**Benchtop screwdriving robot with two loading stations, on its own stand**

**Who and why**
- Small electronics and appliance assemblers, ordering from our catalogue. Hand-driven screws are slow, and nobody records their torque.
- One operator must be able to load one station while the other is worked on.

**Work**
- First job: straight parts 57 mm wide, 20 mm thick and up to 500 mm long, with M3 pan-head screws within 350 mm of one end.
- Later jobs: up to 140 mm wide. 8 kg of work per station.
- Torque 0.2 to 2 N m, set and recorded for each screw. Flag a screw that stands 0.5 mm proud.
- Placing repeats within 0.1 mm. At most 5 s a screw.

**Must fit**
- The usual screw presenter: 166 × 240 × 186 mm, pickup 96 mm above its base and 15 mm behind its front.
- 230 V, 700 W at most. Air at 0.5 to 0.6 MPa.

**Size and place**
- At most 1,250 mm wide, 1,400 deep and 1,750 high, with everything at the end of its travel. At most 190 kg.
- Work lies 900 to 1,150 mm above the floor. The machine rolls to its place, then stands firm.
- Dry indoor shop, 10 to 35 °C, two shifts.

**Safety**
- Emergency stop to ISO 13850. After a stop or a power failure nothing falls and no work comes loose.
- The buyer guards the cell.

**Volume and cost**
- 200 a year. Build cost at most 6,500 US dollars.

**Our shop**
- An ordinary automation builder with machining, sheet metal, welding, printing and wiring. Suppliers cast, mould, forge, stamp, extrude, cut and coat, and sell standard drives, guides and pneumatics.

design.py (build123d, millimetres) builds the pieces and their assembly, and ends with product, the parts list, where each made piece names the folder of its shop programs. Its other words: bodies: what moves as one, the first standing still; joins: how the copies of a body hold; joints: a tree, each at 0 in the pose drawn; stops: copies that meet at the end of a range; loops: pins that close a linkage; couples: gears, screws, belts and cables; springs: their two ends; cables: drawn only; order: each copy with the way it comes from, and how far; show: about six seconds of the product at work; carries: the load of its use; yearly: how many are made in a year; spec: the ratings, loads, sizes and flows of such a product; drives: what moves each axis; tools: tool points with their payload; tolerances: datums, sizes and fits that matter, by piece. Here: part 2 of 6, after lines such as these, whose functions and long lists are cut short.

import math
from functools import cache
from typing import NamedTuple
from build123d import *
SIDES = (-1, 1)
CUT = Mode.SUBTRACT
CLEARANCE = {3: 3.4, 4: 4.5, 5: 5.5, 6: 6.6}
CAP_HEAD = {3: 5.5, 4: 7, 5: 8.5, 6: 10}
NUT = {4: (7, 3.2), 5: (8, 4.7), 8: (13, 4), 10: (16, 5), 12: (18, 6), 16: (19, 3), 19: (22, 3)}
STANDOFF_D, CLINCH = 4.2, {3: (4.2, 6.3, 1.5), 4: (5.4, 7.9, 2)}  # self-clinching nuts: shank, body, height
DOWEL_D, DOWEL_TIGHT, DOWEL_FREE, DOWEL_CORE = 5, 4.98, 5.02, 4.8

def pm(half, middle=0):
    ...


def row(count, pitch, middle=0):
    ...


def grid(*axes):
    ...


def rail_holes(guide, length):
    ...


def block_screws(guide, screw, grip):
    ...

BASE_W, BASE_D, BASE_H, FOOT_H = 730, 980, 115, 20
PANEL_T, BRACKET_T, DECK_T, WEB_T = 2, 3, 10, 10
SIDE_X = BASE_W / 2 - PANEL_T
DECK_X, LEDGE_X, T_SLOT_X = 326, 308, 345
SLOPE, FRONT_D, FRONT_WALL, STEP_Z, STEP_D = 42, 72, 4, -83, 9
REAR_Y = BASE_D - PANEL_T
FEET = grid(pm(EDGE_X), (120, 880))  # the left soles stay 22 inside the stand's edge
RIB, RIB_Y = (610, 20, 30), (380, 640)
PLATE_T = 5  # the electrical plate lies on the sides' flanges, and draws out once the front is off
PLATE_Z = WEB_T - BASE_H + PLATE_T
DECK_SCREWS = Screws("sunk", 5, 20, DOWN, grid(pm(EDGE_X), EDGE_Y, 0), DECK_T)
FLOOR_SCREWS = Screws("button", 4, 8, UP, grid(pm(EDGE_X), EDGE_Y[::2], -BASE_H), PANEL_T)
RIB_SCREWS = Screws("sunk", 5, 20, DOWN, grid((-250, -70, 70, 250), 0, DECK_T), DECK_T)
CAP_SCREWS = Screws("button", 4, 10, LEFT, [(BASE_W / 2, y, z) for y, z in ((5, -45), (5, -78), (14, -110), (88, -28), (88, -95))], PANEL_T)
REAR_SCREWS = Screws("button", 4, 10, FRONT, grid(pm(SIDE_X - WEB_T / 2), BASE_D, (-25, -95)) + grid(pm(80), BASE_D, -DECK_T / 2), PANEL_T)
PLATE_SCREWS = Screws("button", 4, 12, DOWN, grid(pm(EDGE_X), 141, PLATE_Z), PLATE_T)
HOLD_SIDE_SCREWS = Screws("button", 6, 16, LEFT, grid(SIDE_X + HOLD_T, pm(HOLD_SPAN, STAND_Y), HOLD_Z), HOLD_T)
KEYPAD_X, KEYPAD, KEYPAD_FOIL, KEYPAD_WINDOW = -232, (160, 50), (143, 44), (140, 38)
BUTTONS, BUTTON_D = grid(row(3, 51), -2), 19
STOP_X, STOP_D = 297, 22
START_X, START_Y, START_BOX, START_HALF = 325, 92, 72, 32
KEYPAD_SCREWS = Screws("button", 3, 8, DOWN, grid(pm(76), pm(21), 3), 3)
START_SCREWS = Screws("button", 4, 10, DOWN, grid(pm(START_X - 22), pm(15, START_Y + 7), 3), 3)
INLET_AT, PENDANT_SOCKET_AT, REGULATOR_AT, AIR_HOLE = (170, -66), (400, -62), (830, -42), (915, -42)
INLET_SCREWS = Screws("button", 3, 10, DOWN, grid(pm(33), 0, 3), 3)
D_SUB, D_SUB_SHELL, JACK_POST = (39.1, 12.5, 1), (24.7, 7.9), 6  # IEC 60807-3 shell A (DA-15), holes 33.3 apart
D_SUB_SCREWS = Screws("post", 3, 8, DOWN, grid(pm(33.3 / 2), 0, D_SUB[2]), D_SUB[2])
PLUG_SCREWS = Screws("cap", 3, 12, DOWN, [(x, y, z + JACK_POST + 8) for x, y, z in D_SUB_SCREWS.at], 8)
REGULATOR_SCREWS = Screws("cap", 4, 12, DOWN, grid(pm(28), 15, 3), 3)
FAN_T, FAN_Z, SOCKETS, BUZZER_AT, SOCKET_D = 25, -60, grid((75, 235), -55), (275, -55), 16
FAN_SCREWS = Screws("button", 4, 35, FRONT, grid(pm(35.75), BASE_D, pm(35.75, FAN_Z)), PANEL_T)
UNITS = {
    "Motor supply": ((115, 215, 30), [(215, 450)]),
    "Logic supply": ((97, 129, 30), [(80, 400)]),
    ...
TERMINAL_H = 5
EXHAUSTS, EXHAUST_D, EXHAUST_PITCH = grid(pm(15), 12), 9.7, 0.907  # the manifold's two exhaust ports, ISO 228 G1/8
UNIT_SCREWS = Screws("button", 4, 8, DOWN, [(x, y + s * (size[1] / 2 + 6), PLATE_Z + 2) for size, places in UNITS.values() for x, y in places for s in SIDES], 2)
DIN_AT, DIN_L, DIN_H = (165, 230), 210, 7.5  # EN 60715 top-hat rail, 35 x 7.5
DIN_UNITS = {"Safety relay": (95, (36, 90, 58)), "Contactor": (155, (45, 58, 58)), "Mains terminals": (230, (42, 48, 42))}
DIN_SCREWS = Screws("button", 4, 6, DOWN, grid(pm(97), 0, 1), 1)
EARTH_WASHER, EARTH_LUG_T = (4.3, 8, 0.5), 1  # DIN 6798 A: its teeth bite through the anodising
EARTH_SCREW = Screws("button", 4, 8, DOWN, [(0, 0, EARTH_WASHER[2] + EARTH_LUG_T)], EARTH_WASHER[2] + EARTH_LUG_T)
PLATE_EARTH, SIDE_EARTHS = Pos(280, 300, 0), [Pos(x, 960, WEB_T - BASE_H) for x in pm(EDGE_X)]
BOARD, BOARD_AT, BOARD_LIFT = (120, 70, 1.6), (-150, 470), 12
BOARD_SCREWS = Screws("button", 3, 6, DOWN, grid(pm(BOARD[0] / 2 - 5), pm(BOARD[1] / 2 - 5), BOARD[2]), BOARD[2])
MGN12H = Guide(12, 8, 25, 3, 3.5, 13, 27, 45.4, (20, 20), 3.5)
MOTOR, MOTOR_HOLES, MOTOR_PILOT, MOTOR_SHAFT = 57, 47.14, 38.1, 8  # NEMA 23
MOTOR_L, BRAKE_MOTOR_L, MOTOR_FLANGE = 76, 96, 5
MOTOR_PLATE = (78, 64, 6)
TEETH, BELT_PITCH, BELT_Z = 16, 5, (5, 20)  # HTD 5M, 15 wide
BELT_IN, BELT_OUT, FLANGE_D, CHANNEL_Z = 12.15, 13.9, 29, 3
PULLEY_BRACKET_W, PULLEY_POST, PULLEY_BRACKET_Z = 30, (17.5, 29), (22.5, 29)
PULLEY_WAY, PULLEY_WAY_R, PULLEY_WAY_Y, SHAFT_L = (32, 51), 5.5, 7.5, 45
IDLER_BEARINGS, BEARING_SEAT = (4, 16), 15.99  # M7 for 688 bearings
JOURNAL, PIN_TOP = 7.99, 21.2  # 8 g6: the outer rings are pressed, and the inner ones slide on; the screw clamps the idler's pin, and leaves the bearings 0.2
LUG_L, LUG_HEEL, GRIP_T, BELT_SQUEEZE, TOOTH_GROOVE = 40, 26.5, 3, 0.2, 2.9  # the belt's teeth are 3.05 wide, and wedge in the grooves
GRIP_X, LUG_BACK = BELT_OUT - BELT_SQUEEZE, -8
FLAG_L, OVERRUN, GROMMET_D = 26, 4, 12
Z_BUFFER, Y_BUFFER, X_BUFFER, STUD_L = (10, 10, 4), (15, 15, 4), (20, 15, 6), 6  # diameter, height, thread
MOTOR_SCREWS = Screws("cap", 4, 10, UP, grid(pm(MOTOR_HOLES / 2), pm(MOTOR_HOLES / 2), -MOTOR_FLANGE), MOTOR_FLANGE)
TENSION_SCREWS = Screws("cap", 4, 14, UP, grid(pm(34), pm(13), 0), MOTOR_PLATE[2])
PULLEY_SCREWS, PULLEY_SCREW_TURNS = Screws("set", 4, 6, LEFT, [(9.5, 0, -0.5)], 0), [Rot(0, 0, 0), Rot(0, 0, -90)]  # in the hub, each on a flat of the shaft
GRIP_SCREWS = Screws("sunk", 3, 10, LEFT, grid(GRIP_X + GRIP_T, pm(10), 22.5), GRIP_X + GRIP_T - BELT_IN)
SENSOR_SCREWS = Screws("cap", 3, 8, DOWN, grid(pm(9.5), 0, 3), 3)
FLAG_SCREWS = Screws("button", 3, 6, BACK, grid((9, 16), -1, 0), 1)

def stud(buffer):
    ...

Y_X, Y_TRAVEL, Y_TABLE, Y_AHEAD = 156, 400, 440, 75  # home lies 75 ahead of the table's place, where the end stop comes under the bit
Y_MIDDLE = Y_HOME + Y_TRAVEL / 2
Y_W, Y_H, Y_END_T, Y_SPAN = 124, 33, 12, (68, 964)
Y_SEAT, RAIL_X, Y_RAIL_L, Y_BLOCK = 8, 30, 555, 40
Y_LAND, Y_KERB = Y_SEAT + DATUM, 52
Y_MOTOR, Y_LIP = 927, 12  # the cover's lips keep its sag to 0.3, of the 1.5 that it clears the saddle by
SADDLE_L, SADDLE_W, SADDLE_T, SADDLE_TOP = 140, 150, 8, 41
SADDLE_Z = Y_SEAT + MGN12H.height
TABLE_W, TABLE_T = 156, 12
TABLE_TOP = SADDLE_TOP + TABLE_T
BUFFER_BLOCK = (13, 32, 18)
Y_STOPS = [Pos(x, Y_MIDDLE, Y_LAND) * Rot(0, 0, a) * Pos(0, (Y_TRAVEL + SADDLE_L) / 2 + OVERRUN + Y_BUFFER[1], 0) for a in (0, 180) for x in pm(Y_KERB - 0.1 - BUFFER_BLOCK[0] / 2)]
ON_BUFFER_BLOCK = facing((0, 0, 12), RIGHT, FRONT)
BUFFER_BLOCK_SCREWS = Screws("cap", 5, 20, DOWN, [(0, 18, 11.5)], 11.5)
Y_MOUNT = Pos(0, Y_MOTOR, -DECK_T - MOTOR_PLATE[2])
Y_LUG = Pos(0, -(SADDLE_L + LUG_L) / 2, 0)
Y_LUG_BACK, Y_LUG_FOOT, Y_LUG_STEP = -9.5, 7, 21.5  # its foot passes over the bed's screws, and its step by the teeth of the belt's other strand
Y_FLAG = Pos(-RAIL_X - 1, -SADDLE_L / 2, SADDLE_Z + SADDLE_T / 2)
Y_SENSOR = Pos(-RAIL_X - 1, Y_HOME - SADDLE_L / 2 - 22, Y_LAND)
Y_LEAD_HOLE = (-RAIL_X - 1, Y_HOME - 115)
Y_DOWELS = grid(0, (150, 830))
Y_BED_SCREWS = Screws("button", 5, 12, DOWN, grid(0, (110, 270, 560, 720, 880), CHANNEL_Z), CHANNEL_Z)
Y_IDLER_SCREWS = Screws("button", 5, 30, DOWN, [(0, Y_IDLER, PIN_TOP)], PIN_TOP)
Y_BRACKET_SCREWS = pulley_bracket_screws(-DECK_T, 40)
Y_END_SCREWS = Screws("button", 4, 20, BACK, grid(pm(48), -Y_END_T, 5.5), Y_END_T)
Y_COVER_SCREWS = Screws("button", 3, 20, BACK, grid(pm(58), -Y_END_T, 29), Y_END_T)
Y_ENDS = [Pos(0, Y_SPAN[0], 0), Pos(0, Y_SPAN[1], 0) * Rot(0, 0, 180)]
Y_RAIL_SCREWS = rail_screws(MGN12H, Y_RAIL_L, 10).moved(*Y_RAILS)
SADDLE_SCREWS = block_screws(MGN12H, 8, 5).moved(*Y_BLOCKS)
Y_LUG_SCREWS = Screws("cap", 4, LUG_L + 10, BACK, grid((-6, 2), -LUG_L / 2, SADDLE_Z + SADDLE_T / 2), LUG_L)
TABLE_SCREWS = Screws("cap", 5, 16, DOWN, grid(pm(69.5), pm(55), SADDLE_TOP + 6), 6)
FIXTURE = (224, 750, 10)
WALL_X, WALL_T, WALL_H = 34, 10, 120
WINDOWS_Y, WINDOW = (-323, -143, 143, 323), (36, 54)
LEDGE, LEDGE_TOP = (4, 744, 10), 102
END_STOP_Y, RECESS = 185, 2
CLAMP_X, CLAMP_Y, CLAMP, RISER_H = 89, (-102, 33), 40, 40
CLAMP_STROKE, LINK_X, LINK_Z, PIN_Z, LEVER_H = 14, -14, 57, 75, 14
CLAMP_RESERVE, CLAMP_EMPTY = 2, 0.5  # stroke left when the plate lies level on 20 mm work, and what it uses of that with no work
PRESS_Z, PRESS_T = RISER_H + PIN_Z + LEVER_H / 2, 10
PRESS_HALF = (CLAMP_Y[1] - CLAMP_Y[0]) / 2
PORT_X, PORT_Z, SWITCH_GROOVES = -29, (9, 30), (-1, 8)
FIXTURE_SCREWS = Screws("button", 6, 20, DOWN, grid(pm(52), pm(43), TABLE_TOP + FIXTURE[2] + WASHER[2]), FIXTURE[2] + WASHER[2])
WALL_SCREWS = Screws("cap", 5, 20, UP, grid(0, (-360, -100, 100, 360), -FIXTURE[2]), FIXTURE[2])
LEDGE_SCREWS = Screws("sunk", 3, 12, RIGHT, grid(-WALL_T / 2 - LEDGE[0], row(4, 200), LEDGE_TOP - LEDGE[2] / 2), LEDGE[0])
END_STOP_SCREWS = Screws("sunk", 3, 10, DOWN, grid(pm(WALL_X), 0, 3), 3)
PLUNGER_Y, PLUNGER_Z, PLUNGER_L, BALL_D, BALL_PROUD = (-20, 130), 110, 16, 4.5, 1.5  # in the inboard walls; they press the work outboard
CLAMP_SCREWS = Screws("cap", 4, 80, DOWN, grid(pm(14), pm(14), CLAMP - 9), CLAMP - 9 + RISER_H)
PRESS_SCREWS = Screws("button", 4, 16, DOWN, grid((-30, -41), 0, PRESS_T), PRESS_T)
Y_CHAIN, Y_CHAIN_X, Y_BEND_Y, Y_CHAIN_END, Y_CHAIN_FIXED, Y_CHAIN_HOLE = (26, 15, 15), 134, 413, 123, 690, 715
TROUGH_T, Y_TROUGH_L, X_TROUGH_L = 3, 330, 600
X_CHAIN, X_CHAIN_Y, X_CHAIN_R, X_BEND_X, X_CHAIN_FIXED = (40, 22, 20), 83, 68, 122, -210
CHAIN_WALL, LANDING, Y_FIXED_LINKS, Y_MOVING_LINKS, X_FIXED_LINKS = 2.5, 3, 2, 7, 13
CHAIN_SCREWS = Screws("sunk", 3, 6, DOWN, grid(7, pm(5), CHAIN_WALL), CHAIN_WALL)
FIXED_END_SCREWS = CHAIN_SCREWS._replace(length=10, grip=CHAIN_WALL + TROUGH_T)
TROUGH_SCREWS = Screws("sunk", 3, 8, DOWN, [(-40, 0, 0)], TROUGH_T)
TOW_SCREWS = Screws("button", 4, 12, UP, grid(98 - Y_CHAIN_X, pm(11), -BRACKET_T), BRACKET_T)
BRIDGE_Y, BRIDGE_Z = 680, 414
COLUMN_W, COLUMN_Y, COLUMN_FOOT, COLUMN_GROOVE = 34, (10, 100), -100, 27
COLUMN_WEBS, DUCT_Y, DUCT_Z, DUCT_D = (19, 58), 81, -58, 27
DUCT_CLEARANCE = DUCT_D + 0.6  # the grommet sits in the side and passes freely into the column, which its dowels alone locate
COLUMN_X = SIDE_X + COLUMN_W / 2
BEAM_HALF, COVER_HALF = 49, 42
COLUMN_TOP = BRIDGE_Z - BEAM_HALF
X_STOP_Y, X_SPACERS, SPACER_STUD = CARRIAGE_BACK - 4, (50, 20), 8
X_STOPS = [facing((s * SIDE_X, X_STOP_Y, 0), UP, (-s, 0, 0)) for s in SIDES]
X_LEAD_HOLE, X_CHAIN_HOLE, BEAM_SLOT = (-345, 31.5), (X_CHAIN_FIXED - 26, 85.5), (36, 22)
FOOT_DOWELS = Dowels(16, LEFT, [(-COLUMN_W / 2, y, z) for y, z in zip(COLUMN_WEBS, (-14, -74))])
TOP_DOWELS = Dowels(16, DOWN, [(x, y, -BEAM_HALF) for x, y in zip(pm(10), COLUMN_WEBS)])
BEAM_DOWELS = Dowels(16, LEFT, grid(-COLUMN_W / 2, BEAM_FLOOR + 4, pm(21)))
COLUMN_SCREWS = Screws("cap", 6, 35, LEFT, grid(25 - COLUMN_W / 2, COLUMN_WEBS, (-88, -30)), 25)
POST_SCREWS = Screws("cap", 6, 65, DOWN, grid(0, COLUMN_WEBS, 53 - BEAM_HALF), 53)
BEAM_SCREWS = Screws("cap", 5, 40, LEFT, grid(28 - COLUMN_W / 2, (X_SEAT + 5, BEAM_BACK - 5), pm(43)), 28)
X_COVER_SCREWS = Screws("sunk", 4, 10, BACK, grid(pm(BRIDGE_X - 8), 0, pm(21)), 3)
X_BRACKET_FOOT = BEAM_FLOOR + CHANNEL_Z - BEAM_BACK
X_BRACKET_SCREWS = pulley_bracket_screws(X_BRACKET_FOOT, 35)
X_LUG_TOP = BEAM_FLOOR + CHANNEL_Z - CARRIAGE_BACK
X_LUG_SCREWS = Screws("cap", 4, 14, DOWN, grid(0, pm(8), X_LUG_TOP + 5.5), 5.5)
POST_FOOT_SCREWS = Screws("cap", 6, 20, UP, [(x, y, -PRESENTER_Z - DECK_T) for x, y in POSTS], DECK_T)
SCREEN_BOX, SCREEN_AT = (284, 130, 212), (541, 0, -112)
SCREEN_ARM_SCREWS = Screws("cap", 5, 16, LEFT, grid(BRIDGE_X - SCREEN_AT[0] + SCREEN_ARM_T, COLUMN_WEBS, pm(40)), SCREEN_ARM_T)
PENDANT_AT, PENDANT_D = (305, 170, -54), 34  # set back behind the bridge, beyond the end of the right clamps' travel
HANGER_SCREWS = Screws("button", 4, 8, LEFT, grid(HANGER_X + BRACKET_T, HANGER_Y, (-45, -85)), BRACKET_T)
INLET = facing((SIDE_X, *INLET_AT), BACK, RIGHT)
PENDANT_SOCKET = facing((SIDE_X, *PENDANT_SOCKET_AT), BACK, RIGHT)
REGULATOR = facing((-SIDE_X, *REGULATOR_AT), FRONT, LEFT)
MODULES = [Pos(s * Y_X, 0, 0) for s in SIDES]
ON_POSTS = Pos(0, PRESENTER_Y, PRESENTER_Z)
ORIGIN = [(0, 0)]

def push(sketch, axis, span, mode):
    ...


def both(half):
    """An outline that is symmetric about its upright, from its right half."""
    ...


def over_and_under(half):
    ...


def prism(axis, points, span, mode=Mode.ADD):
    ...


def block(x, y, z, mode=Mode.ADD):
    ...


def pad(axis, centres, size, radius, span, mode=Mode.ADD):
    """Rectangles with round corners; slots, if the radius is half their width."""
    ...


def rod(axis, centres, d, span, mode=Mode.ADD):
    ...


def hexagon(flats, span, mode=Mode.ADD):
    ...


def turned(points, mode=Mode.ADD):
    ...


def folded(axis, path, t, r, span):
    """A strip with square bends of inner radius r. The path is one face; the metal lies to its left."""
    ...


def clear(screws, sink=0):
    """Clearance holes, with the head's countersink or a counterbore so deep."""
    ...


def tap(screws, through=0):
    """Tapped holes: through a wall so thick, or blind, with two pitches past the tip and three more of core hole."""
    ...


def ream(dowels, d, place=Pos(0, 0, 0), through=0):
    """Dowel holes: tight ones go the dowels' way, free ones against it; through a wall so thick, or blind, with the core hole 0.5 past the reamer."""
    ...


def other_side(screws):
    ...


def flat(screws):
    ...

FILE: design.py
def side_profile(s):
    slot = [(T_SLOT_X + x, z) for x, z in both([(-5, 0), (-5, -3), (-8, -3), (-8, -9)])]
    points = [(DECK_X, 0), *slot, (SIDE_X, 0, 1), (SIDE_X, -BASE_H, 1), (DECK_X, -BASE_H), (DECK_X, PANEL_T - BASE_H), (LEDGE_X, PANEL_T - BASE_H), (LEDGE_X, WEB_T - BASE_H),
              (SIDE_X - WEB_T, WEB_T - BASE_H, 2), (SIDE_X - WEB_T, -18, 2), (LEDGE_X, -18), (LEDGE_X, -DECK_T), (DECK_X, -DECK_T)]
    with BuildPart() as part:
        prism("y", [(s * p[0], *p[1:]) for p in points], (FRONT_D, REAR_Y))
    return part.part


def side_holes(hand):
    tap(DECK_SCREWS, 8)
    tap(FLOOR_SCREWS, 8)
    tap(PLATE_SCREWS, WEB_T)
    tap(hand(HOLD_SIDE_SCREWS), WEB_T)
    tap(REAR_SCREWS)
    tap(hand(CAP_SCREWS), WEB_T)
    tap(hand(COLUMN_SCREWS.moved(Pos(COLUMN_X, BRIDGE_Y, 0))), WEB_T)
    ream(hand(FOOT_DOWELS._replace(at=[(SIDE_X, BRIDGE_Y + y, z) for x, y, z in FOOT_DOWELS.at])), DOWEL_TIGHT)
    rod("z", FEET, 8, (-BASE_H, WEB_T - BASE_H), CUT)  # M8
    earth = EARTH_SCREW.moved(*SIDE_EARTHS)
    tap(earth, 8)
    rod("z", flat(PLATE_SCREWS) + flat(earth), 9, (-18, -DECK_T), CUT)  # ways for a straight driver


def make_left_side():
    web = (-SIDE_X, WEB_T - SIDE_X)
    with BuildPart() as part:
        add(side_profile(-1))
        side_holes(other_side)
        tap(REGULATOR_SCREWS.moved(REGULATOR), WEB_T)
        rod("x", [(BRIDGE_Y + DUCT_Y, DUCT_Z)], DUCT_D, web, CUT)
        rod("x", [AIR_HOLE], 11, web, CUT)
    return part.part


def make_right_side():
    web = (SIDE_X - WEB_T, SIDE_X)
    with BuildPart() as part:
        add(side_profile(1))
        side_holes(lambda screws: screws)
        tap(INLET_SCREWS.moved(INLET), WEB_T)
        tap(D_SUB_SCREWS.moved(PENDANT_SOCKET), WEB_T)
        pad("x", [INLET_AT], (56, 29), 4, web, CUT)
        pad("x", [PENDANT_SOCKET_AT], (27, 11), 3.5, web, CUT)
    return part.part


def y_chain_fixed(s):
    return Pos(s * (Y_X + Y_CHAIN_X), Y_CHAIN_FIXED, TROUGH_T) * Rot(0, 0, -90)


def make_deck():
    depth = (-DECK_T, 0)
    with BuildPart() as part:
        block(2 * DECK_X - 1, (FRONT_D + 0.3, REAR_Y), depth)
        clear(DECK_SCREWS)
        clear(RIB_SCREWS.moved(*[Pos(0, y, -DECK_T) for y in RIB_Y]))
        clear(POST_FOOT_SCREWS.moved(ON_POSTS))
        for screws in (Y_BED_SCREWS, Y_IDLER_SCREWS, TENSION_SCREWS.moved(Y_MOUNT)):
            tap(screws.moved(*MODULES), DECK_T)
        tap(START_SCREWS, DECK_T)
        tap(FIXED_END_SCREWS.moved(*map(y_chain_fixed, SIDES)), DECK_T)
        tap(TROUGH_SCREWS.moved(*[y_chain_fixed(s) * Pos(Y_TROUGH_L, 0, 0) for s in SIDES]), DECK_T)
        tap(REAR_SCREWS)
        rod("z", [(s * Y_X + x, y) for s in SIDES for x, y in Y_DOWELS], DOWEL_TIGHT, depth, CUT)
        pad("z", grid(pm(Y_X), Y_MOTOR + PULLEY_WAY_Y), PULLEY_WAY, PULLEY_WAY_R, depth, CUT)
        rod("z", grid(pm(Y_X, Y_LEAD_HOLE[0]), Y_LEAD_HOLE[1]) + grid(pm(START_X - 22), START_Y + 7), GROMMET_D, depth, CUT)  # ways for leads
        pad("z", grid(pm(Y_X + Y_CHAIN_X), Y_CHAIN_HOLE), (22, 16), 7, depth, CUT)  # ways for the clamps' air
    return part.part


def make_deck_rib():
    with BuildPart() as part:
        block(RIB[0], RIB[1], (-RIB[2], 0))
        tap(RIB_SCREWS)
    return part.part


def make_floor_panel():
    with BuildPart() as part:
        block(2 * DECK_X - 1, (FRONT_D + 0.5, REAR_Y - 0.5), (0, PANEL_T))
        clear(FLOOR_SCREWS.moved(Pos(0, 0, BASE_H)))
        rod("z", FEET, 9, (0, PANEL_T), CUT)
        pad("z", grid(row(16, 16), 103), (6, 36), 3, (0, PANEL_T), CUT)  # air inlet
    return part.part


def make_rear_panel():
    depth = (-PANEL_T, 0)
    with BuildPart() as part:
        pad("y", [(0, -BASE_H / 2)], (2 * SIDE_X, BASE_H), 1, depth)
        clear(REAR_SCREWS.moved(Pos(0, -BASE_D, 0)))
        clear(FAN_SCREWS.moved(Pos(0, -BASE_D, 0)))
        pad("y", grid(0, row(7, 9, FAN_Z)), (60, 5), 2.5, depth, CUT)
        pad("y", grid(row(8, 10, -260), FAN_Z), (5, 60), 2.5, depth, CUT)
        rod("y", [*SOCKETS, BUZZER_AT], SOCKET_D + 0.3, depth, CUT)
    return part.part


def make_rubber_foot():
    with BuildPart() as part:
        turned([(0, -FOOT_H), (17, -FOOT_H, 2), (20, 0), (4, 0), (4, 10), (0, 10)])
    return part.part


# ======== Electrics and pneumatics in the base
def make_electrical_plate():
    with BuildPart() as part:
        pad("z", [(0, 490)], (2 * (SIDE_X - WEB_T) - 6, 710), 5, (-PLATE_T, 0))
        clear(PLATE_SCREWS.moved(Pos(0, 0, -PLATE_Z)))
        tap(UNIT_SCREWS.moved(Pos(0, 0, -PLATE_Z)), PLATE_T)
        tap(EARTH_SCREW.moved(PLATE_EARTH), PLATE_T)
        tap(DIN_SCREWS.moved(Pos(*DIN_AT)), PLATE_T)
        rod("z", flat(BOARD_SCREWS.moved(Pos(*BOARD_AT))), STANDOFF_D, (-PLATE_T, 0), CUT)
    return part.part


def unit_case(name, plugs=SIDES):
    """A case with a mounting ear at each end and rows of plug-in terminals on top."""
    w, d, h = UNITS[name][0]
    block(w, d, (0, h))
    block(min(w, 40), d + 24, (0, 2))
    rod("z", grid(0, pm(d / 2 + 6)), CLEARANCE[4], (0, 2), CUT)
    for s in plugs:
        block(w - 10, pm(5, s * (d / 2 - 8)), (h, h + TERMINAL_H))
    return w, d, h


def make_supply(name):
    with BuildPart() as part:
        w, d, h = unit_case(name)
        pad("z", grid(row(7, 12), 0), (4, d - 50), 0, (h - 2, h), CUT)
    return part.part


def make_controller():
    with BuildPart() as part:
        w, d, h = unit_case("Controller")
        pad("z", grid(pm(45), 0), (40, 12), 3, (h, h + TERMINAL_H))
    return part.part


def make_stepper_driver():
    with BuildPart() as part:
        w, d, h = unit_case("Stepper driver")
        pad("x", grid(row(9, 12), 8), (7, 10), 0, w, CUT)
    return part.part


def make_servo_drive():
    with BuildPart() as part:
        w, d, h = unit_case("Servo drive", ())
        pad("z", grid(row(9, 12), 0), (6, d), 0, (h - 12, h), CUT)
        pad("y", grid(pm(40), 20), (30, 14), 0, d + 2 * TERMINAL_H)
    return part.part


def make_valve_manifold():
    with BuildPart() as part:
        w, d, h = unit_case("Valve manifold", ())
        pad("z", grid(row(3, 22), -12), (18, 56), 2, (h, h + 10))
        rod("z", grid(row(3, 22), (22, 34)), 10, (h, h + TERMINAL_H))
        rod("y", [(22, 12)], 14, (d / 2, d / 2 + 10))
        rod("x", EXHAUSTS, EXHAUST_D, (w / 2 - STUD_L - 2, w / 2), CUT)
    return part.part


def make_exhaust_throttle():  # it meters the clamps' air out: its needle is set to 0.4 s a stroke, and locked by its nut
    with BuildPart() as part:
        turned([(2.5, -STUD_L), (EXHAUST_D / 2, -STUD_L), (EXHAUST_D / 2, 0), (6, 0), (6, 13), (2, 13), (2, 20), (4.5, 20), (4.5, 24), (0, 24), (0, 10), (2.5, 10)])
        hexagon(13, (0, 5))
        hexagon(NUT[4][0], (13, 16))
    return part.part


def make_ejector():
    with BuildPart() as part:
        w, d, h = unit_case("Ejector", (-1,))
        rod("z", grid(0, (10, 32)), 10, (h, h + TERMINAL_H))
    return part.part


def make_din_rail():
    with BuildPart() as part:
        prism("x", both([(13.5, 0), (13.5, DIN_H - 1), (17.5, DIN_H - 1), (17.5, DIN_H), (12.5, DIN_H), (12.5, 1)]), DIN_L)
        clear(DIN_SCREWS)
    return part.part


def make_din_unit(name):
    w, d, h = DIN_UNITS[name][1]
    with BuildPart() as part:
        prism("x", both([(17.55, 0), (17.55, -1.05), (16.9, -1.05), (17.6, -3), (19, -3), (19, 0), (d / 2, 0), (d / 2, h - 10), (d / 2 - 10, h - 10), (d / 2 - 10, h)]), w)
        rod("z", grid(row(3, w / 3), pm(d / 2 - 5)), 5, (h - 14, h - 10), CUT)
    return part.part


def make_earth_lug():
    with BuildPart() as part:
        rod("z", ORIGIN, 9, (0, EARTH_LUG_T))
        block(4, (-10, 0), (0, EARTH_LUG_T))
        block(4, (-18, -10), (0, 4))
        Hole(4.3 / 2)
    return part.part


def make_interface_board():
    with BuildPart() as part:
        block(BOARD[0], BOARD[1], (0, BOARD[2]))
        rod("z", flat(BOARD_SCREWS), 3.2, (0, BOARD[2]), CUT)
    return part.part


def make_fan():
    with BuildPart() as part:
        pad("z", ORIGIN, (80, 80), 4, (0, FAN_T))
        Hole(38)
        block(78, 4, (0, 3))
        block(4, 78, (0, 3))
        rod("z", ORIGIN, 30, (0, 5))
        rod("z", grid(pm(35.75), pm(35.75)), CLEARANCE[4], (0, FAN_T), CUT)
    return part.part


def make_fan_wheel():
    with BuildPart() as part:
        rod("z", ORIGIN, 32, (5, 23))
        with Locations((0, 0, 14)), PolarLocations(24, 7):
            Box(24, 20, 1.2, rotation=(45, 0, 0))
    return part.part


def make_round_socket():
    with BuildPart() as part:
        turned([(0, -12), (SOCKET_D / 2, -12), (SOCKET_D / 2, 0), (9.5, 0), (9.5, 10), (7.5, 10), (7.5, 28), (5, 34), (0, 34)])
    return part.part


def make_buzzer():
    with BuildPart() as part:
        turned([(0, -30), (SOCKET_D / 2, -30), (SOCKET_D / 2, 0), (10, 0), (10, 9, 2), (0, 9)])
        rod("z", grid(pm(3), pm(3)), 2.5, (7, 9), CUT)
    return part.part


# ======== Controls
def make_mains_inlet():
    with BuildPart() as part:
        pad("z", ORIGIN, (76, 34), 5, (0, 3))
        pad("z", ORIGIN, (55, 28), 4, (-50, 0))
        pad("z", [(-12, 0)], (23, 16), 3, (-14, 3), CUT)  # IEC 60320 C14
        prism("x", [(-9, 3), (9, 3), (9, 8), (-9, 4)], (12, 24))
        clear(INLET_SCREWS)
    return part.part


def make_mains_plug():
    with BuildPart() as part:
        pad("z", ORIGIN, (23, 16), 3, (-14, 3))
        pad("z", ORIGIN, (28, 21), 4, (3, 34))
        turned([(0, 34), (8, 34), (8, 38), (6, 38), (6, 40), (7.5, 40), (7, 44), (5, 44), (5, 46), (6.5, 46), (6, 52), (0, 52)])
    return part.part


def make_wall_plug():
    with BuildPart() as part:
        pad("y", ORIGIN, (34, 22), 8, (0, 34))
        pad("y", [(-8, -3), (8, -3), (0, 5)], (1.5, 6), 0, (34, 52))
    return part.part


def make_pendant_socket():  # DA-15
    with BuildPart() as part:
        pad("z", ORIGIN, D_SUB[:2], 1, (0, D_SUB[2]))
        pad("z", ORIGIN, D_SUB_SHELL, 2.5, (-14, D_SUB[2] + JACK_POST))
        clear(D_SUB_SCREWS)
    return part.part


def make_spacer(m, flats, length, stud_l, depth):
    """A hexagon spacer or jack post, with a stud below and a tapped hole above."""
    with BuildPart() as part:
        hexagon(flats, (0, length))
        rod("z", ORIGIN, m, (-stud_l, 0))
        rod("z", ORIGIN, m, (length - depth, length), CUT)
    return part.part


def make_pendant_plug():
    face = D_SUB[2] + JACK_POST
    with BuildPart() as part:
        prism("y", both([(20, face), (20, face + PLUG_SCREWS.grip), (13, face + PLUG_SCREWS.grip), (7, 30)]), 15)
        pad("z", ORIGIN, (D_SUB_SHELL[0] + 1.6, D_SUB_SHELL[1] + 1.6), 3.3, (D_SUB[2] + 0.5, face))
        pad("z", ORIGIN, D_SUB_SHELL, 2.5, (0, face), CUT)
        clear(PLUG_SCREWS)
    return part.part


def make_ferrite():
    with BuildPart() as part:
        turned([(3.5, -18), (9.5, -18, 4), (9.5, 18, 4), (3.5, 18)])
    return part.part


def make_regulator():  # all but its gauge
    with BuildPart() as part:
        block(68, 44, (0, 3))
        block(30, 30, (3, 17))
        pad("y", [(0, 37)], (40, 40), 5, 40)
        rod("y", [(0, 37)], 30, (-85, 50))
        rod("y", [(0, 37)], 10, (-97, -85))
        rod("x", [(0, 37)], 14, 64)
        clear(REGULATOR_SCREWS)
    return part.part


def make_gauge():
    with BuildPart() as part:
        turned([(0, 57), (7, 57), (7, 62), (19, 62, 2), (19, 88, 2), (16, 88), (16, 86), (0, 86)])
    return part.part


KEYPAD_KEYS = [(-61, 15), (-61, 0), *grid(row(4, 17, -35), -15), *grid(row(4, 17.5, 32.5), (15, 0))]
KEYPAD_RUN_KEYS, KEYPAD_DISPLAY = grid((15, 52), -15), ([(-30, 3)], (40, 22))


def keys(axis, centres, size, radius, face, way, top=1):
    """A key mat: a sheet 2 under the face, and the keys that stand through it."""
    us, vs = zip(*centres)
    pad(axis, [((min(us) + max(us)) / 2, (min(vs) + max(vs)) / 2)], (max(us) - min(us) + 2, max(vs) - min(vs) + 2), 0, (face - 2 * way, face - 1.5 * way))
    pad(axis, centres, size, radius, (face - 2 * way, face + top * way))


@cache
def make_keypad_keys():
    with BuildPart() as part:
        keys("z", KEYPAD_KEYS + KEYPAD_RUN_KEYS, (13, 10), 2.5, 3, 1)
    return part.part


def make_keypad_display():
    with BuildPart() as part:
        pad("z", *KEYPAD_DISPLAY, 1, (2, 3))
    return part.part


def make_keypad():
    with BuildPart() as part:
        pad("z", ORIGIN, KEYPAD, 4, (0, 3))
        fillet(part.edges().group_by(Axis.Z)[-1], 1)
        pad("z", ORIGIN, KEYPAD_FOIL, 4, (2.6, 3), CUT)  # the seam round the foil
        pad("z", ORIGIN, (KEYPAD_FOIL[0] - 1, KEYPAD_FOIL[1] - 1), 3.5, (2.6, 3))
        pad("z", ORIGIN, (KEYPAD_WINDOW[0] - 1, KEYPAD_WINDOW[1] - 1), 4, (-20, 0))
        add([make_keypad_keys(), make_keypad_display()], mode=CUT)
        clear(KEYPAD_SCREWS)
    return part.part


def make_lit_button():
    with BuildPart() as part:
        turned([(0, -32), (7, -32), (7, -20), (BUTTON_D / 2, -20), (BUTTON_D / 2, 0), (11.5, 0), (11.5, 1), (10, 2), (9, 2), (9, -2), (0, -2)])
    return part.part


def make_lit_button_cap():
    with BuildPart() as part:
        turned([(0, -2), (8.95, -2), (8.95, 2), (6.5, 2), (6.5, 2.6), (0, 2.6)])
    return part.part


def make_stop_barrel():
    with BuildPart() as part:
        turned([(0, -16), (STOP_D / 2, -16), (STOP_D / 2, 0), (15, 0), (15, 10), (0, 10)])
    return part.part


def make_stop_mushroom():
    with BuildPart() as part:
        turned([(0, 10), (13, 10), (13, 16), (20, 17), (20, 27, 4), (10, 28), (10, 27), (0, 27)])
    return part.part


def make_stop_contacts():
    with BuildPart() as part:
        pad("z", ORIGIN, (36, 30), 3, (-40, 0))
        rod("z", ORIGIN, STOP_D, (-14, 0), CUT)
    return part.part


def make_start_box():
    with BuildPart() as part:
        pad("z", ORIGIN, (START_BOX, START_BOX), 5, (0, START_HALF))
        pad("z", ORIGIN, (START_BOX - 6,) * 2, 3, (3, START_HALF), CUT)
        rod("y", [(0, 16)], 21, pm(1, -START_BOX / 2), CUT)  # knock-out
        rod("y", [(0, 16)], 15, (-START_BOX / 2, 2 - START_BOX / 2))
        rod("z", grid(pm(22), pm(15, 7)), CLEARANCE[4], (0, 3), CUT)
        rod("z", grid(pm(22), 7), 9, (0, 3), CUT)
    return part.part


def make_start_lid():
    with BuildPart() as part:
        pad("z", ORIGIN, (START_BOX, START_BOX), 5, (0, START_HALF))
        fillet(part.edges().group_by(Axis.Z)[-1], 2)
        pad("z", ORIGIN, (START_BOX - 6,) * 2, 3, (0, START_HALF - 4), CUT)
        rod("z", grid(pm(29), pm(29)), 7, (START_HALF - 2, START_HALF), CUT)
        rod("z", grid(pm(29), pm(29)), 5.6, (START_HALF - 2, START_HALF - 0.5))  # the lid's captive screws
        for size in ((3.2, 0.8), (0.8, 3.2)):
            pad("z", grid(pm(29), pm(29)), size, 0, (START_HALF - 1.8, START_HALF), CUT)
        rod("z", ORIGIN, 28, (START_HALF, START_HALF + 10))
        block(52, 30, (-4, START_HALF - 4))  # contact block
    return part.part


def make_start_mushroom():
    with BuildPart() as part:
        turned([(0, 0), (15.5, 0), (15.5, 13), (20, 14), (20, 19, 2), (9, 21.5, 20), (0, 21.5)])
    return part.part


# ======== Parts that the axes share
def make_rail(guide, length):
    w, h = guide.rail_w / 2, guide.rail_h
    with BuildPart() as part:
        prism("y", both([(w, 0), (w, h - 3.2), (w - 1, h - 2.2), (w, h - 1.2), (w, h)]), length)
        rod("z", grid(0, rail_holes(guide, length)), guide.m + 0.5, (0, h), CUT)
        rod("z", grid(0, rail_holes(guide, length)), CAP_HEAD[guide.m] + 0.5, (guide.seat, h), CUT)
    return part.part


def make_block(guide):
    w, h, low, half = guide.rail_w / 2 + 0.03, guide.rail_h, guide.height / 4, guide.block_w / 2
    with BuildPart() as part:
        prism("y", both([(w, h + 0.3), (w, h - 1.23), (w - 0.97, h - 2.2), (w, h - 3.17), (w, low), (half, low), (half, guide.height)]), guide.block_l)
        pad("z", grid(0, pm(guide.block_l / 2)), (guide.block_w, 12), 0, pm(0.5, guide.height), CUT)  # end caps and wipers
        rod("z", flat(block_screws(guide, 0, 0)), guide.m, (guide.height - guide.depth, guide.height), CUT)
    return part.part


def make_stepper(length):
    half = MOTOR / 2
    with BuildPart() as part:
        pad("z", ORIGIN, (MOTOR, MOTOR), 4, (-MOTOR_FLANGE, 0))
        prism("z", both([(19, -half), (19, -19, 3), (half, -19), (half, 19), (19, 19, 3), (19, half)]), (-length, -MOTOR_FLANGE))
        rod("z", ORIGIN, MOTOR_PILOT, (0, 1.6))
        block(16, (-half - 5, -half), pm(5, 12 - length))  # socket
        rod("z", ORIGIN, MOTOR_SHAFT + 0.06, (6 - length, 2), CUT)
        rod("z", ORIGIN, 35, (12 - length, -10), CUT)
        clear(MOTOR_SCREWS)
    return part.part


def make_stepper_rotor(length, shaft, flats):
    with BuildPart() as part:
        rod("z", ORIGIN, MOTOR_SHAFT - 0.02, (7 - length, shaft))
        rod("z", ORIGIN, 34.5, (12.1 - length, -10.1))
        chamfer(part.edges().group_by(Axis.Z)[-1], 0.4)
        block((3.5, 5), 8, flats, CUT)
        block(8, (-5, -3.5), flats, CUT)
    return part.part


def make_motor_plate():
    with BuildPart() as part:
        pad("z", ORIGIN, MOTOR_PLATE[:2], 3, (0, MOTOR_PLATE[2]))
        Hole((MOTOR_PILOT + 0.1) / 2)
        tap(MOTOR_SCREWS, MOTOR_PLATE[2])
        tap(Y_BRACKET_SCREWS.moved(Pos(0, 0, DECK_T + MOTOR_PLATE[2])), MOTOR_PLATE[2])
        pad("z", flat(TENSION_SCREWS), (4.5, 10.5), 2.25, (0, MOTOR_PLATE[2]), CUT)  # slots that set the belt's tension
    return part.part

def pulley_bracket(foot, screws):
    """It finds its place on the motor's shaft before its screws are tightened."""
    (low, high), (near, far) = PULLEY_BRACKET_Z, PULLEY_POST
    with BuildPart() as part:
        prism("z", both([(PULLEY_BRACKET_W / 2, -12, 4), (PULLEY_BRACKET_W / 2, far, 4)]), (foot, high))
        block(PULLEY_BRACKET_W, (-12, near), (foot, low), CUT)
        rod("z", ORIGIN, BEARING_SEAT, (low, low + 5), CUT)
        rod("z", ORIGIN, 13, (low, high), CUT)
        clear(screws, 5)
    return part.part


def make_y_pulley_bracket():
    return pulley_bracket(-DECK_T, Y_BRACKET_SCREWS)


def make_x_pulley_bracket():
    return pulley_bracket(X_BRACKET_FOOT, X_BRACKET_SCREWS)


def flanged_rim():
    low, high = BELT_Z[0] - 0.5, BELT_Z[1] + 0.5
    return [(FLANGE_D / 2, low - 1), (FLANGE_D / 2, low), (BELT_IN, low), (BELT_IN, high), (FLANGE_D / 2, high), (FLANGE_D / 2, high + 1)]


def tooth_gaps(rim):
    rod("z", [tuple(p.position)[:2] for p in PolarLocations(BELT_IN - 0.6, TEETH)], 3.1, (rim[1][1], rim[3][1]), CUT)


def make_pulley():
    rim = flanged_rim()
    with BuildPart() as part:
        turned([(MOTOR_SHAFT / 2, -5), (11, -5), (11, rim[0][1]), *rim, (MOTOR_SHAFT / 2, rim[-1][1])])
        tooth_gaps(rim)
        rod("x", [PULLEY_SCREWS.at[0][1:]], 4, (0, BELT_OUT), CUT)
        rod("y", [PULLEY_SCREWS.at[0][1:]], 4, (-BELT_OUT, 0), CUT)
    return part.part


def make_idler():
    rim, (low, high) = flanged_rim(), IDLER_BEARINGS
    bottom, top, r = rim[0][1], rim[-1][1], BEARING_SEAT / 2
    with BuildPart() as part:
        turned([(r + 0.3, bottom), *rim, (r + 0.3, top), (r, top - 0.3), (r, high), (7, high), (7, low + 5), (r, low + 5), (r, bottom + 0.3)])
        tooth_gaps(rim)
    return part.part


def make_idler_pin():
    with BuildPart() as part:
        turned([(2.6, CHANNEL_Z), (5.2, CHANNEL_Z), (5.2, IDLER_BEARINGS[0]), (JOURNAL / 2, IDLER_BEARINGS[0]), (JOURNAL / 2, PIN_TOP - 0.3), (3.7, PIN_TOP), (2.6, PIN_TOP)])
    return part.part


def make_belt(span):  # its back and cords, without the teeth and the butt of its ends
    with BuildPart() as part:
        pad("z", ORIGIN, (2 * BELT_OUT, span + 2 * BELT_OUT), BELT_OUT, BELT_Z)
        pad("z", ORIGIN, (2 * BELT_IN, span + 2 * BELT_IN), BELT_IN, BELT_Z, CUT)
    return part.part


def belt_jaw(back, foot=BELT_Z[0] + 1.2):
    """The jaw inside the loop, grooved for four teeth of each end. The grip bears on the heel and on the belt, and its screws pull between the two."""
    block((back, BELT_IN), LUG_L, (foot, LUG_HEEL))
    block((back, GRIP_X), LUG_L, (LUG_HEEL, SADDLE_Z + SADDLE_T))
    end = BELT_Z[1] + 1
    pad("x", grid(row(LUG_L // BELT_PITCH, BELT_PITCH), end / 2), (TOOTH_GROOVE, end), TOOTH_GROOVE / 2, (BELT_IN - 2.2, BELT_IN), CUT)
    tap(GRIP_SCREWS)


def make_y_belt_lug():
    with BuildPart() as part:
        belt_jaw(Y_LUG_BACK, Y_LUG_FOOT)
        block((Y_LUG_BACK, LUG_BACK), LUG_L, (Y_LUG_FOOT, Y_LUG_STEP), CUT)
        clear(Y_LUG_SCREWS)
    return part.part


def make_x_belt_lug():
    with BuildPart() as part:
        belt_jaw(LUG_BACK)
        block(16, LUG_L, (SADDLE_Z + SADDLE_T, X_LUG_TOP))
        tap(X_LUG_SCREWS)
    return part.part


def make_belt_grip():
    with BuildPart() as part:
        pad("x", [(0, 16.7)], (LUG_L, 25), 1, (GRIP_X, GRIP_X + GRIP_T))
        clear(GRIP_SCREWS)
    return part.part


def make_slot_sensor():
    with BuildPart() as part:
        block(25, 12, (0, 3))
        block(13, 12, (3, 18))
        block(5, 12, (6, 18), CUT)
        clear(SENSOR_SCREWS)
    return part.part


def make_grommet(d, length):
    r = d / 2
    with BuildPart() as part:
        turned([(r - 1.2, -length), (r, -length), (r, 0), (r + 1, 0), (r + 1, 1), (r - 1.2, 1, 0.8)])
    return part.part


def make_beam_grommet():
    w, d = BEAM_SLOT
    with BuildPart() as part:
        pad("z", ORIGIN, BEAM_SLOT, 7, (-10, 0))
        pad("z", ORIGIN, (w + 3, d + 3), 8.5, (0, 1))
        pad("z", ORIGIN, (w - 2, d - 2), 6, (-10, 1), CUT)
    return part.part


def flag(drop):
    with BuildPart() as part:
        folded("z", [(20, 0), (-0.5, 0), (-0.5, -FLAG_L + 2)], 1, 1, 8)
        block(1, (-FLAG_L + 2, -10), (-drop, 0))
        clear(FLAG_SCREWS)
    return part.part


def make_sensor_flag():
    return flag(8)


def make_x_sensor_flag():
    return flag(16)


def make_buffer(d, height, m):
    with BuildPart() as part:
        turned([(0, -STUD_L), (m / 2, -STUD_L), (m / 2, 0), (d / 2, 0), (d / 2, height, 1), (0, height)])
    return part.part


def make_buffer_block():  # the bed's kerb keeps it straight, and its nose clears the home sensor
    w, length, h = BUFFER_BLOCK
    with BuildPart() as part:
        prism("x", [(0, 7), (12, 7, 3.5), (12, 0), (length, 0), (length, h), (0, h)], w)
        clear(BUFFER_BLOCK_SCREWS, h - BUFFER_BLOCK_SCREWS.grip)
        tap(stud(Y_BUFFER).moved(ON_BUFFER_BLOCK))
    return part.part


def trough_profile(chain, length):
    half, lip = chain[0] / 2 + 0.3, 5
    with BuildPart() as part:
        prism("x", both([(half + 2, -TROUGH_T), (half + 2, lip), (half, lip), (half, 0)]), (0, length))
    return part.part


def trough(chain, length):
    with BuildPart() as part:
        add(trough_profile(chain, length))
        rod("z", flat(CHAIN_SCREWS), CLEARANCE[3], (-TROUGH_T, 0), CUT)
        clear(TROUGH_SCREWS.moved(Pos(length, 0, 0)))
    return part.part


def make_y_chain_trough():
    return trough(Y_CHAIN, Y_TROUGH_L)


def make_x_chain_trough():
    return trough(X_CHAIN, X_TROUGH_L)


def chain_links(size, links):
    w, h, pitch = size
    with BuildPart() as part:
        block((0, links * pitch), w, (0, h))
        block((0, links * pitch), w - 2 * CHAIN_WALL, (CHAIN_WALL, h - CHAIN_WALL), CUT)
        joints = row(links - 1, pitch, links * pitch / 2)
        pad("z", grid(joints, 0), (3, w - 2 * CHAIN_WALL), 0, (0, h), CUT)
        pad("z", grid(joints, pm(w / 2)), (1.5, 2), 0, (0, h), CUT)
    return part.part


def make_chain_run(size, links):
    """Links that stay straight over the whole travel, from the end bracket along +x."""
    w, h, pitch = size
    with BuildPart() as part:
        add(chain_links(size, links))
        block((0, 13), w - 2 * CHAIN_WALL, (CHAIN_WALL, h), CUT)
        clear(CHAIN_SCREWS)
    return part.part


def make_chain_bend(size, radius):
    """The links that are in the bend or have just landed in the trough, about the bend's centre; it bulges toward +x."""
    w, h, pitch = size
    links = round(math.pi * radius / pitch)
    with BuildPart() as part:
        rod("y", ORIGIN, 2 * radius + h, w)
        rod("y", ORIGIN, 2 * radius + h - 2 * CHAIN_WALL, w - 2 * CHAIN_WALL, CUT)
        rod("y", ORIGIN, 2 * radius - h + 2 * CHAIN_WALL, w)
        rod("y", ORIGIN, 2 * radius - h, w, CUT)
        block((-2 * radius, 0), w, 4 * radius, CUT)
        with BuildSketch() as joints:
            with PolarLocations(radius + h / 2, links - 1, 180 / links - 90, 180 - 180 / links):
                Rectangle(2 * CHAIN_WALL + 1, 3)
        push(joints.sketch, "y", w, CUT)
        with Locations((-LANDING * pitch, 0, -radius - h / 2)):
            add(chain_links(size, LANDING))
    return part.part


# ======== Y modules
def y_bed_profile():
    with BuildPart() as part:
        prism("y", both([(54, 0), (54, 13, 1), (Y_KERB, 13), (Y_KERB, Y_LAND), (18, Y_LAND), (18, CHANNEL_Z)]), Y_SPAN)
    return part.part


def make_y_bed():
    with BuildPart() as part:
        add(y_bed_profile())
        pad("z", [(0, Y_MIDDLE)], (2 * RAIL_X + MGN12H.rail_w, Y_RAIL_L + 12), 5.5, (Y_SEAT, Y_LAND), CUT)  # both seats and their datum edges
        clear(Y_BED_SCREWS)
        clear(Y_IDLER_SCREWS)
        tap(Y_RAIL_SCREWS, Y_SEAT)
        tap(SENSOR_SCREWS.moved(Y_SENSOR), Y_LAND)
        tap(BUFFER_BLOCK_SCREWS.moved(*Y_STOPS), Y_LAND)
        for end in Y_ENDS:
            tap(Y_END_SCREWS.moved(end))
        rod("z", Y_DOWELS[:1], DOWEL_FREE, (0, CHANNEL_Z), CUT)
        pad("z", Y_DOWELS[1:], (DOWEL_FREE, 8), DOWEL_FREE / 2, (0, CHANNEL_Z), CUT)  # a slot takes up the error in the dowels' distance
        rod("z", [Y_LEAD_HOLE], GROMMET_D, (0, Y_LAND), CUT)
        pad("z", [(0, Y_MOTOR + PULLEY_WAY_Y)], PULLEY_WAY, PULLEY_WAY_R, (0, CHANNEL_Z), CUT)
    return part.part


def y_cover_profile():
    with BuildPart() as part:
        prism("y", both([(Y_W / 2, Y_H, 1.5), (Y_W / 2, Y_H - Y_LIP, 1), (Y_W / 2 - 8, Y_H - Y_LIP, 1), (Y_W / 2 - 8, Y_H - 2.5, 1)]), Y_SPAN)
        pad("y", grid(row(9, 10), Y_H), (2, 0.8), 0, Y_SPAN, CUT)
    return part.part


def make_y_cover():
    with BuildPart() as part:
        add(y_cover_profile())
        for end in Y_ENDS:
            tap(Y_COVER_SCREWS.moved(end))
    return part.part


def make_y_end_plate():
    with BuildPart() as part:
        prism("y", both([(Y_W / 2, 0), (Y_W / 2, Y_H, 1.5)]), (-Y_END_T, 0))
        clear(Y_END_SCREWS)
        clear(Y_COVER_SCREWS)
    return part.part


def make_y_saddle():  # reaches round both edges of the cover
    top, groove = SADDLE_Z + SADDLE_T, Y_H - Y_LIP - 1.5
    with BuildPart() as part:
        prism("y", both([(45, SADDLE_Z), (45, groove - 5), (SADDLE_W / 2, groove - 5), (SADDLE_W / 2, SADDLE_TOP), (64, SADDLE_TOP), (64, groove), (51, groove), (51, top)]), SADDLE_L)
        clear(SADDLE_SCREWS, 3)
        tap(TABLE_SCREWS)
        tap(Y_LUG_SCREWS.moved(Y_LUG))
        tap(FLAG_SCREWS.moved(Y_FLAG))
    return part.part


def make_y_table():
    with BuildPart() as part:
        pad("z", ORIGIN, (TABLE_W, SADDLE_L), 3, (SADDLE_TOP, TABLE_TOP))
        clear(TABLE_SCREWS, 6)
        tap(FIXTURE_SCREWS, TABLE_T)
    return part.part


Y_TOW = Pos(Y_CHAIN_X, Y_CHAIN_END - 7, -FIXTURE[2])


def make_y_tow_plate():
    with BuildPart() as part:
        pad("z", [(-16, 0)], (58, 36), 3, (-BRACKET_T, 0))
        clear(TOW_SCREWS)
        tap(CHAIN_SCREWS.moved(Pos(0, 7, 0) * Rot(0, 0, -90)), BRACKET_T)
    return part.part


# ======== Fixtures
def make_fixture_plate():  # the left one is the same plate, turned over
    depth = (-FIXTURE[2], 0)
    with BuildPart() as part:
        pad("z", ORIGIN, FIXTURE[:2], 4, depth)
        pad("z", grid(pm(41), pm(43)), (52, 6.6), 3.3, depth, CUT)
        clear(WALL_SCREWS.moved(*[Pos(x, 0, 0) for x in pm(WALL_X)]))
        tap(CLAMP_SCREWS.moved(*[Pos(CLAMP_X, y, RISER_H) for y in CLAMP_Y]), FIXTURE[2])
        tap(TOW_SCREWS.moved(Y_TOW), FIXTURE[2])
    return part.part


def make_fixture_wall():
    with BuildPart() as part:
        prism("x", both([(72, 35, 8), (72, 0), (FIXTURE[1] / 2, 0), (FIXTURE[1] / 2, WALL_H, 3)]), WALL_T)
        pad("x", grid(WINDOWS_Y, 41), WINDOW, 8, WALL_T, CUT)
        pad("x", [(-75, WALL_H + 6)], (90, 20), 7, WALL_T, CUT)  # finger notch
        pad("x", [(END_STOP_Y + 10, WALL_H + 10 - RECESS)], (185, 20), 7, WALL_T, CUT)  # recess for the end stop
        tap(WALL_SCREWS)
        tap(LEDGE_SCREWS, WALL_T)
        tap(END_STOP_SCREWS.moved(Pos(WALL_X, END_STOP_Y, WALL_H - RECESS)))
        rod("x", grid(PLUNGER_Y, PLUNGER_Z), 8, WALL_T, CUT)  # M8; all walls are alike, and the inboard ones take the plungers
    return part.part


def make_fixture_ledge():
    with BuildPart() as part:
        block((-WALL_T / 2 - LEDGE[0], -WALL_T / 2), LEDGE[1], (LEDGE_TOP - LEDGE[2], LEDGE_TOP))
        clear(LEDGE_SCREWS)
    return part.part


def make_end_stop():
    inner, outer = WALL_X - WALL_T / 2 - 0.5, WALL_X + WALL_T / 2
    with BuildPart() as part:
        prism("y", both([(inner, -8), (inner, 0), (outer, 0), (outer, 3)]), 12)
        clear(END_STOP_SCREWS)
    return part.part


def make_side_plunger():  # origin in its nose, level with the wall's face
    with BuildPart() as part:
        rod("z", ORIGIN, 8, (-PLUNGER_L, 0))
        with Locations((0, 0, BALL_PROUD - BALL_D / 2)):
            Sphere(BALL_D / 2)
        block(10, 1.2, (-PLUNGER_L, 1.5 - PLUNGER_L), CUT)
    return part.part


def make_clamp_riser():
    with BuildPart() as part:
        pad("z", ORIGIN, (CLAMP, CLAMP), 2, (-RISER_H, 0))
        clear(CLAMP_SCREWS)
    return part.part


def make_clamp_cylinder():
    with BuildPart() as part:
        pad("z", ORIGIN, (CLAMP, CLAMP), 3, (0, CLAMP))
        pad("z", grid(SWITCH_GROOVES, pm(CLAMP / 2)), (1.5, 3), 0, (0, CLAMP), CUT)  # grooves for reed switches
        rod("z", ORIGIN, 25, (8, 16 + CLAMP_STROKE + CLAMP_RESERVE), CUT)
        rod("z", ORIGIN, 10.06, (20, CLAMP), CUT)
        prism("y", [(LINK_X - 5, CLAMP), (LINK_X + 5, CLAMP), (LINK_X + 5, LINK_Z + 5, 4), (LINK_X - 5, LINK_Z + 5, 4)], 10)
        rod("y", [(LINK_X, LINK_Z)], 5.06, 10, CUT)
        rod("x", grid(0, PORT_Z), 7, (PORT_X, -CLAMP / 2))  # push-in tees
        rod("y", grid(PORT_X, PORT_Z), 9, 24)
        clear(CLAMP_SCREWS, 9)
    return part.part


def make_clamp_switch():  # on the rear face of a fixture's rear cylinder
    with BuildPart() as part:
        block(6, (0, 4), (14, 36))
        block(1.5, (-1.5, 0), (14, 36))
    return part.part


def make_clamp_piston():
    with BuildPart() as part:
        rod("z", ORIGIN, 24.94, (8 + CLAMP_STROKE, 16 + CLAMP_STROKE))
        rod("z", ORIGIN, 10, (16 + CLAMP_STROKE, PIN_Z - 9))
        pad("y", [(0, PIN_Z - 5)], (8, 18), 4, 4)
        rod("y", [(0, PIN_Z)], 5, 10)
    return part.part


def make_clamp_link():
    with BuildPart() as part:
        for s in SIDES:
            pad("y", [(LINK_X, (LINK_Z + PIN_Z) / 2)], (12, PIN_Z - LINK_Z + 12), 6, (s * 5.1, s * 8))
        rod("y", grid(LINK_X, (LINK_Z, PIN_Z)), 5, 19)
    return part.part


def make_clamp_lever():
    low, high = pm(LEVER_H / 2, PIN_Z)
    with BuildPart() as part:
        prism("y", [(-48, low), (6, low, 5), (6, high, 5), (-48, high)], 10)
        block((-8, 6), 4.2, (low, high - 1), CUT)
        rod("y", grid((0, LINK_X), PIN_Z), 5.06, 10, CUT)
        rod("z", flat(PRESS_SCREWS), 4, (high - 9, high), CUT)
    return part.part


def press_plate(half):
    with BuildPart() as part:
        prism("z", over_and_under(half), (0, PRESS_T))
        clear(PRESS_SCREWS.moved(*[Pos(0, y, 0) for y in pm(PRESS_HALF)]))
    return part.part


def make_left_press_plate():
    inner, outer = pm(10, PRESS_HALF)
    return press_plate([(-44, inner, 6), (-23, inner, 2), (-23, outer, 2), (-110, outer, 14), (-110, 40, 4), (-83, 40, 6)])


def make_right_press_plate():
    inner, outer = pm(10, PRESS_HALF)
    return press_plate([(-100, 42, 6), (-78, 42, 4), (-70, inner, 6), (-22, inner, 2), (-22, outer, 2), (-117, outer, 22)])


# ======== Bridge
def column_profile():
    with BuildPart() as part:
        span = (COLUMN_FOOT, COLUMN_TOP)
        pad("z", [(0, sum(COLUMN_Y) / 2)], (COLUMN_W, COLUMN_Y[1] - COLUMN_Y[0]), 2, span)
        rod("z", grid(pm(COLUMN_W / 2), COLUMN_GROOVE), 2, span, CUT)
        pad("z", [(0, 39)], (24, 24), 3, span, CUT)
        pad("z", [(0, DUCT_Y)], (24, 30), 1, span, CUT)  # cable duct
    return part.part


def make_left_column():
    with BuildPart() as part:
        add(column_profile())
        clear(other_side(COLUMN_SCREWS), 9)
        tap(POST_SCREWS.moved(Pos(0, 0, BRIDGE_Z)))
        ream(other_side(FOOT_DOWELS), DOWEL_FREE)
        ream(other_side(TOP_DOWELS), DOWEL_TIGHT, Pos(0, 0, BRIDGE_Z))
        rod("x", [(DUCT_Y, DUCT_Z)], DUCT_CLEARANCE, (0, COLUMN_W), CUT)
    return part.part


def make_right_column():
    here = Pos(-COLUMN_X, 0, BRIDGE_Z)
    with BuildPart() as part:
        add(column_profile())
        clear(COLUMN_SCREWS, 9)
        tap(POST_SCREWS.moved(Pos(0, 0, BRIDGE_Z)))
        ream(FOOT_DOWELS, DOWEL_FREE)
        ream(TOP_DOWELS, DOWEL_TIGHT, Pos(0, 0, BRIDGE_Z))
        tap(SCREEN_ARM_SCREWS.moved(here * Pos(SCREEN_AT)))
        tap(HANGER_SCREWS.moved(here * Pos(PENDANT_AT)), 5)
    return part.part


def make_right_beam_end():
    with BuildPart() as part:
        prism("x", over_and_under([(3, 29), (7.5, 33.5, 7), (7.5, BEAM_HALF, 4), (COLUMN_Y[1], BEAM_HALF, 2)]), COLUMN_W)
        clear(BEAM_SCREWS, 6)
        clear(POST_SCREWS, 2 * BEAM_HALF - POST_SCREWS.grip)
        tap(X_COVER_SCREWS.moved(Pos(-COLUMN_X, 0, 0)))
        tap(stud(X_BUFFER)._replace(length=SPACER_STUD).moved(Pos(-COLUMN_X, 0, 0) * X_STOPS[1]))
        ream(TOP_DOWELS, DOWEL_FREE)
        ream(BEAM_DOWELS, DOWEL_FREE)
    return part.part


def make_left_beam_end():
    with BuildPart() as part:
        add(make_right_beam_end())
        mirror(about=Plane.YZ, mode=Mode.REPLACE)
        pad("x", [(X_CHAIN_HOLE[1], -12)], (21, 100), 7, (-12, COLUMN_W), CUT)  # way from the column's duct to the beam's
    return part.part
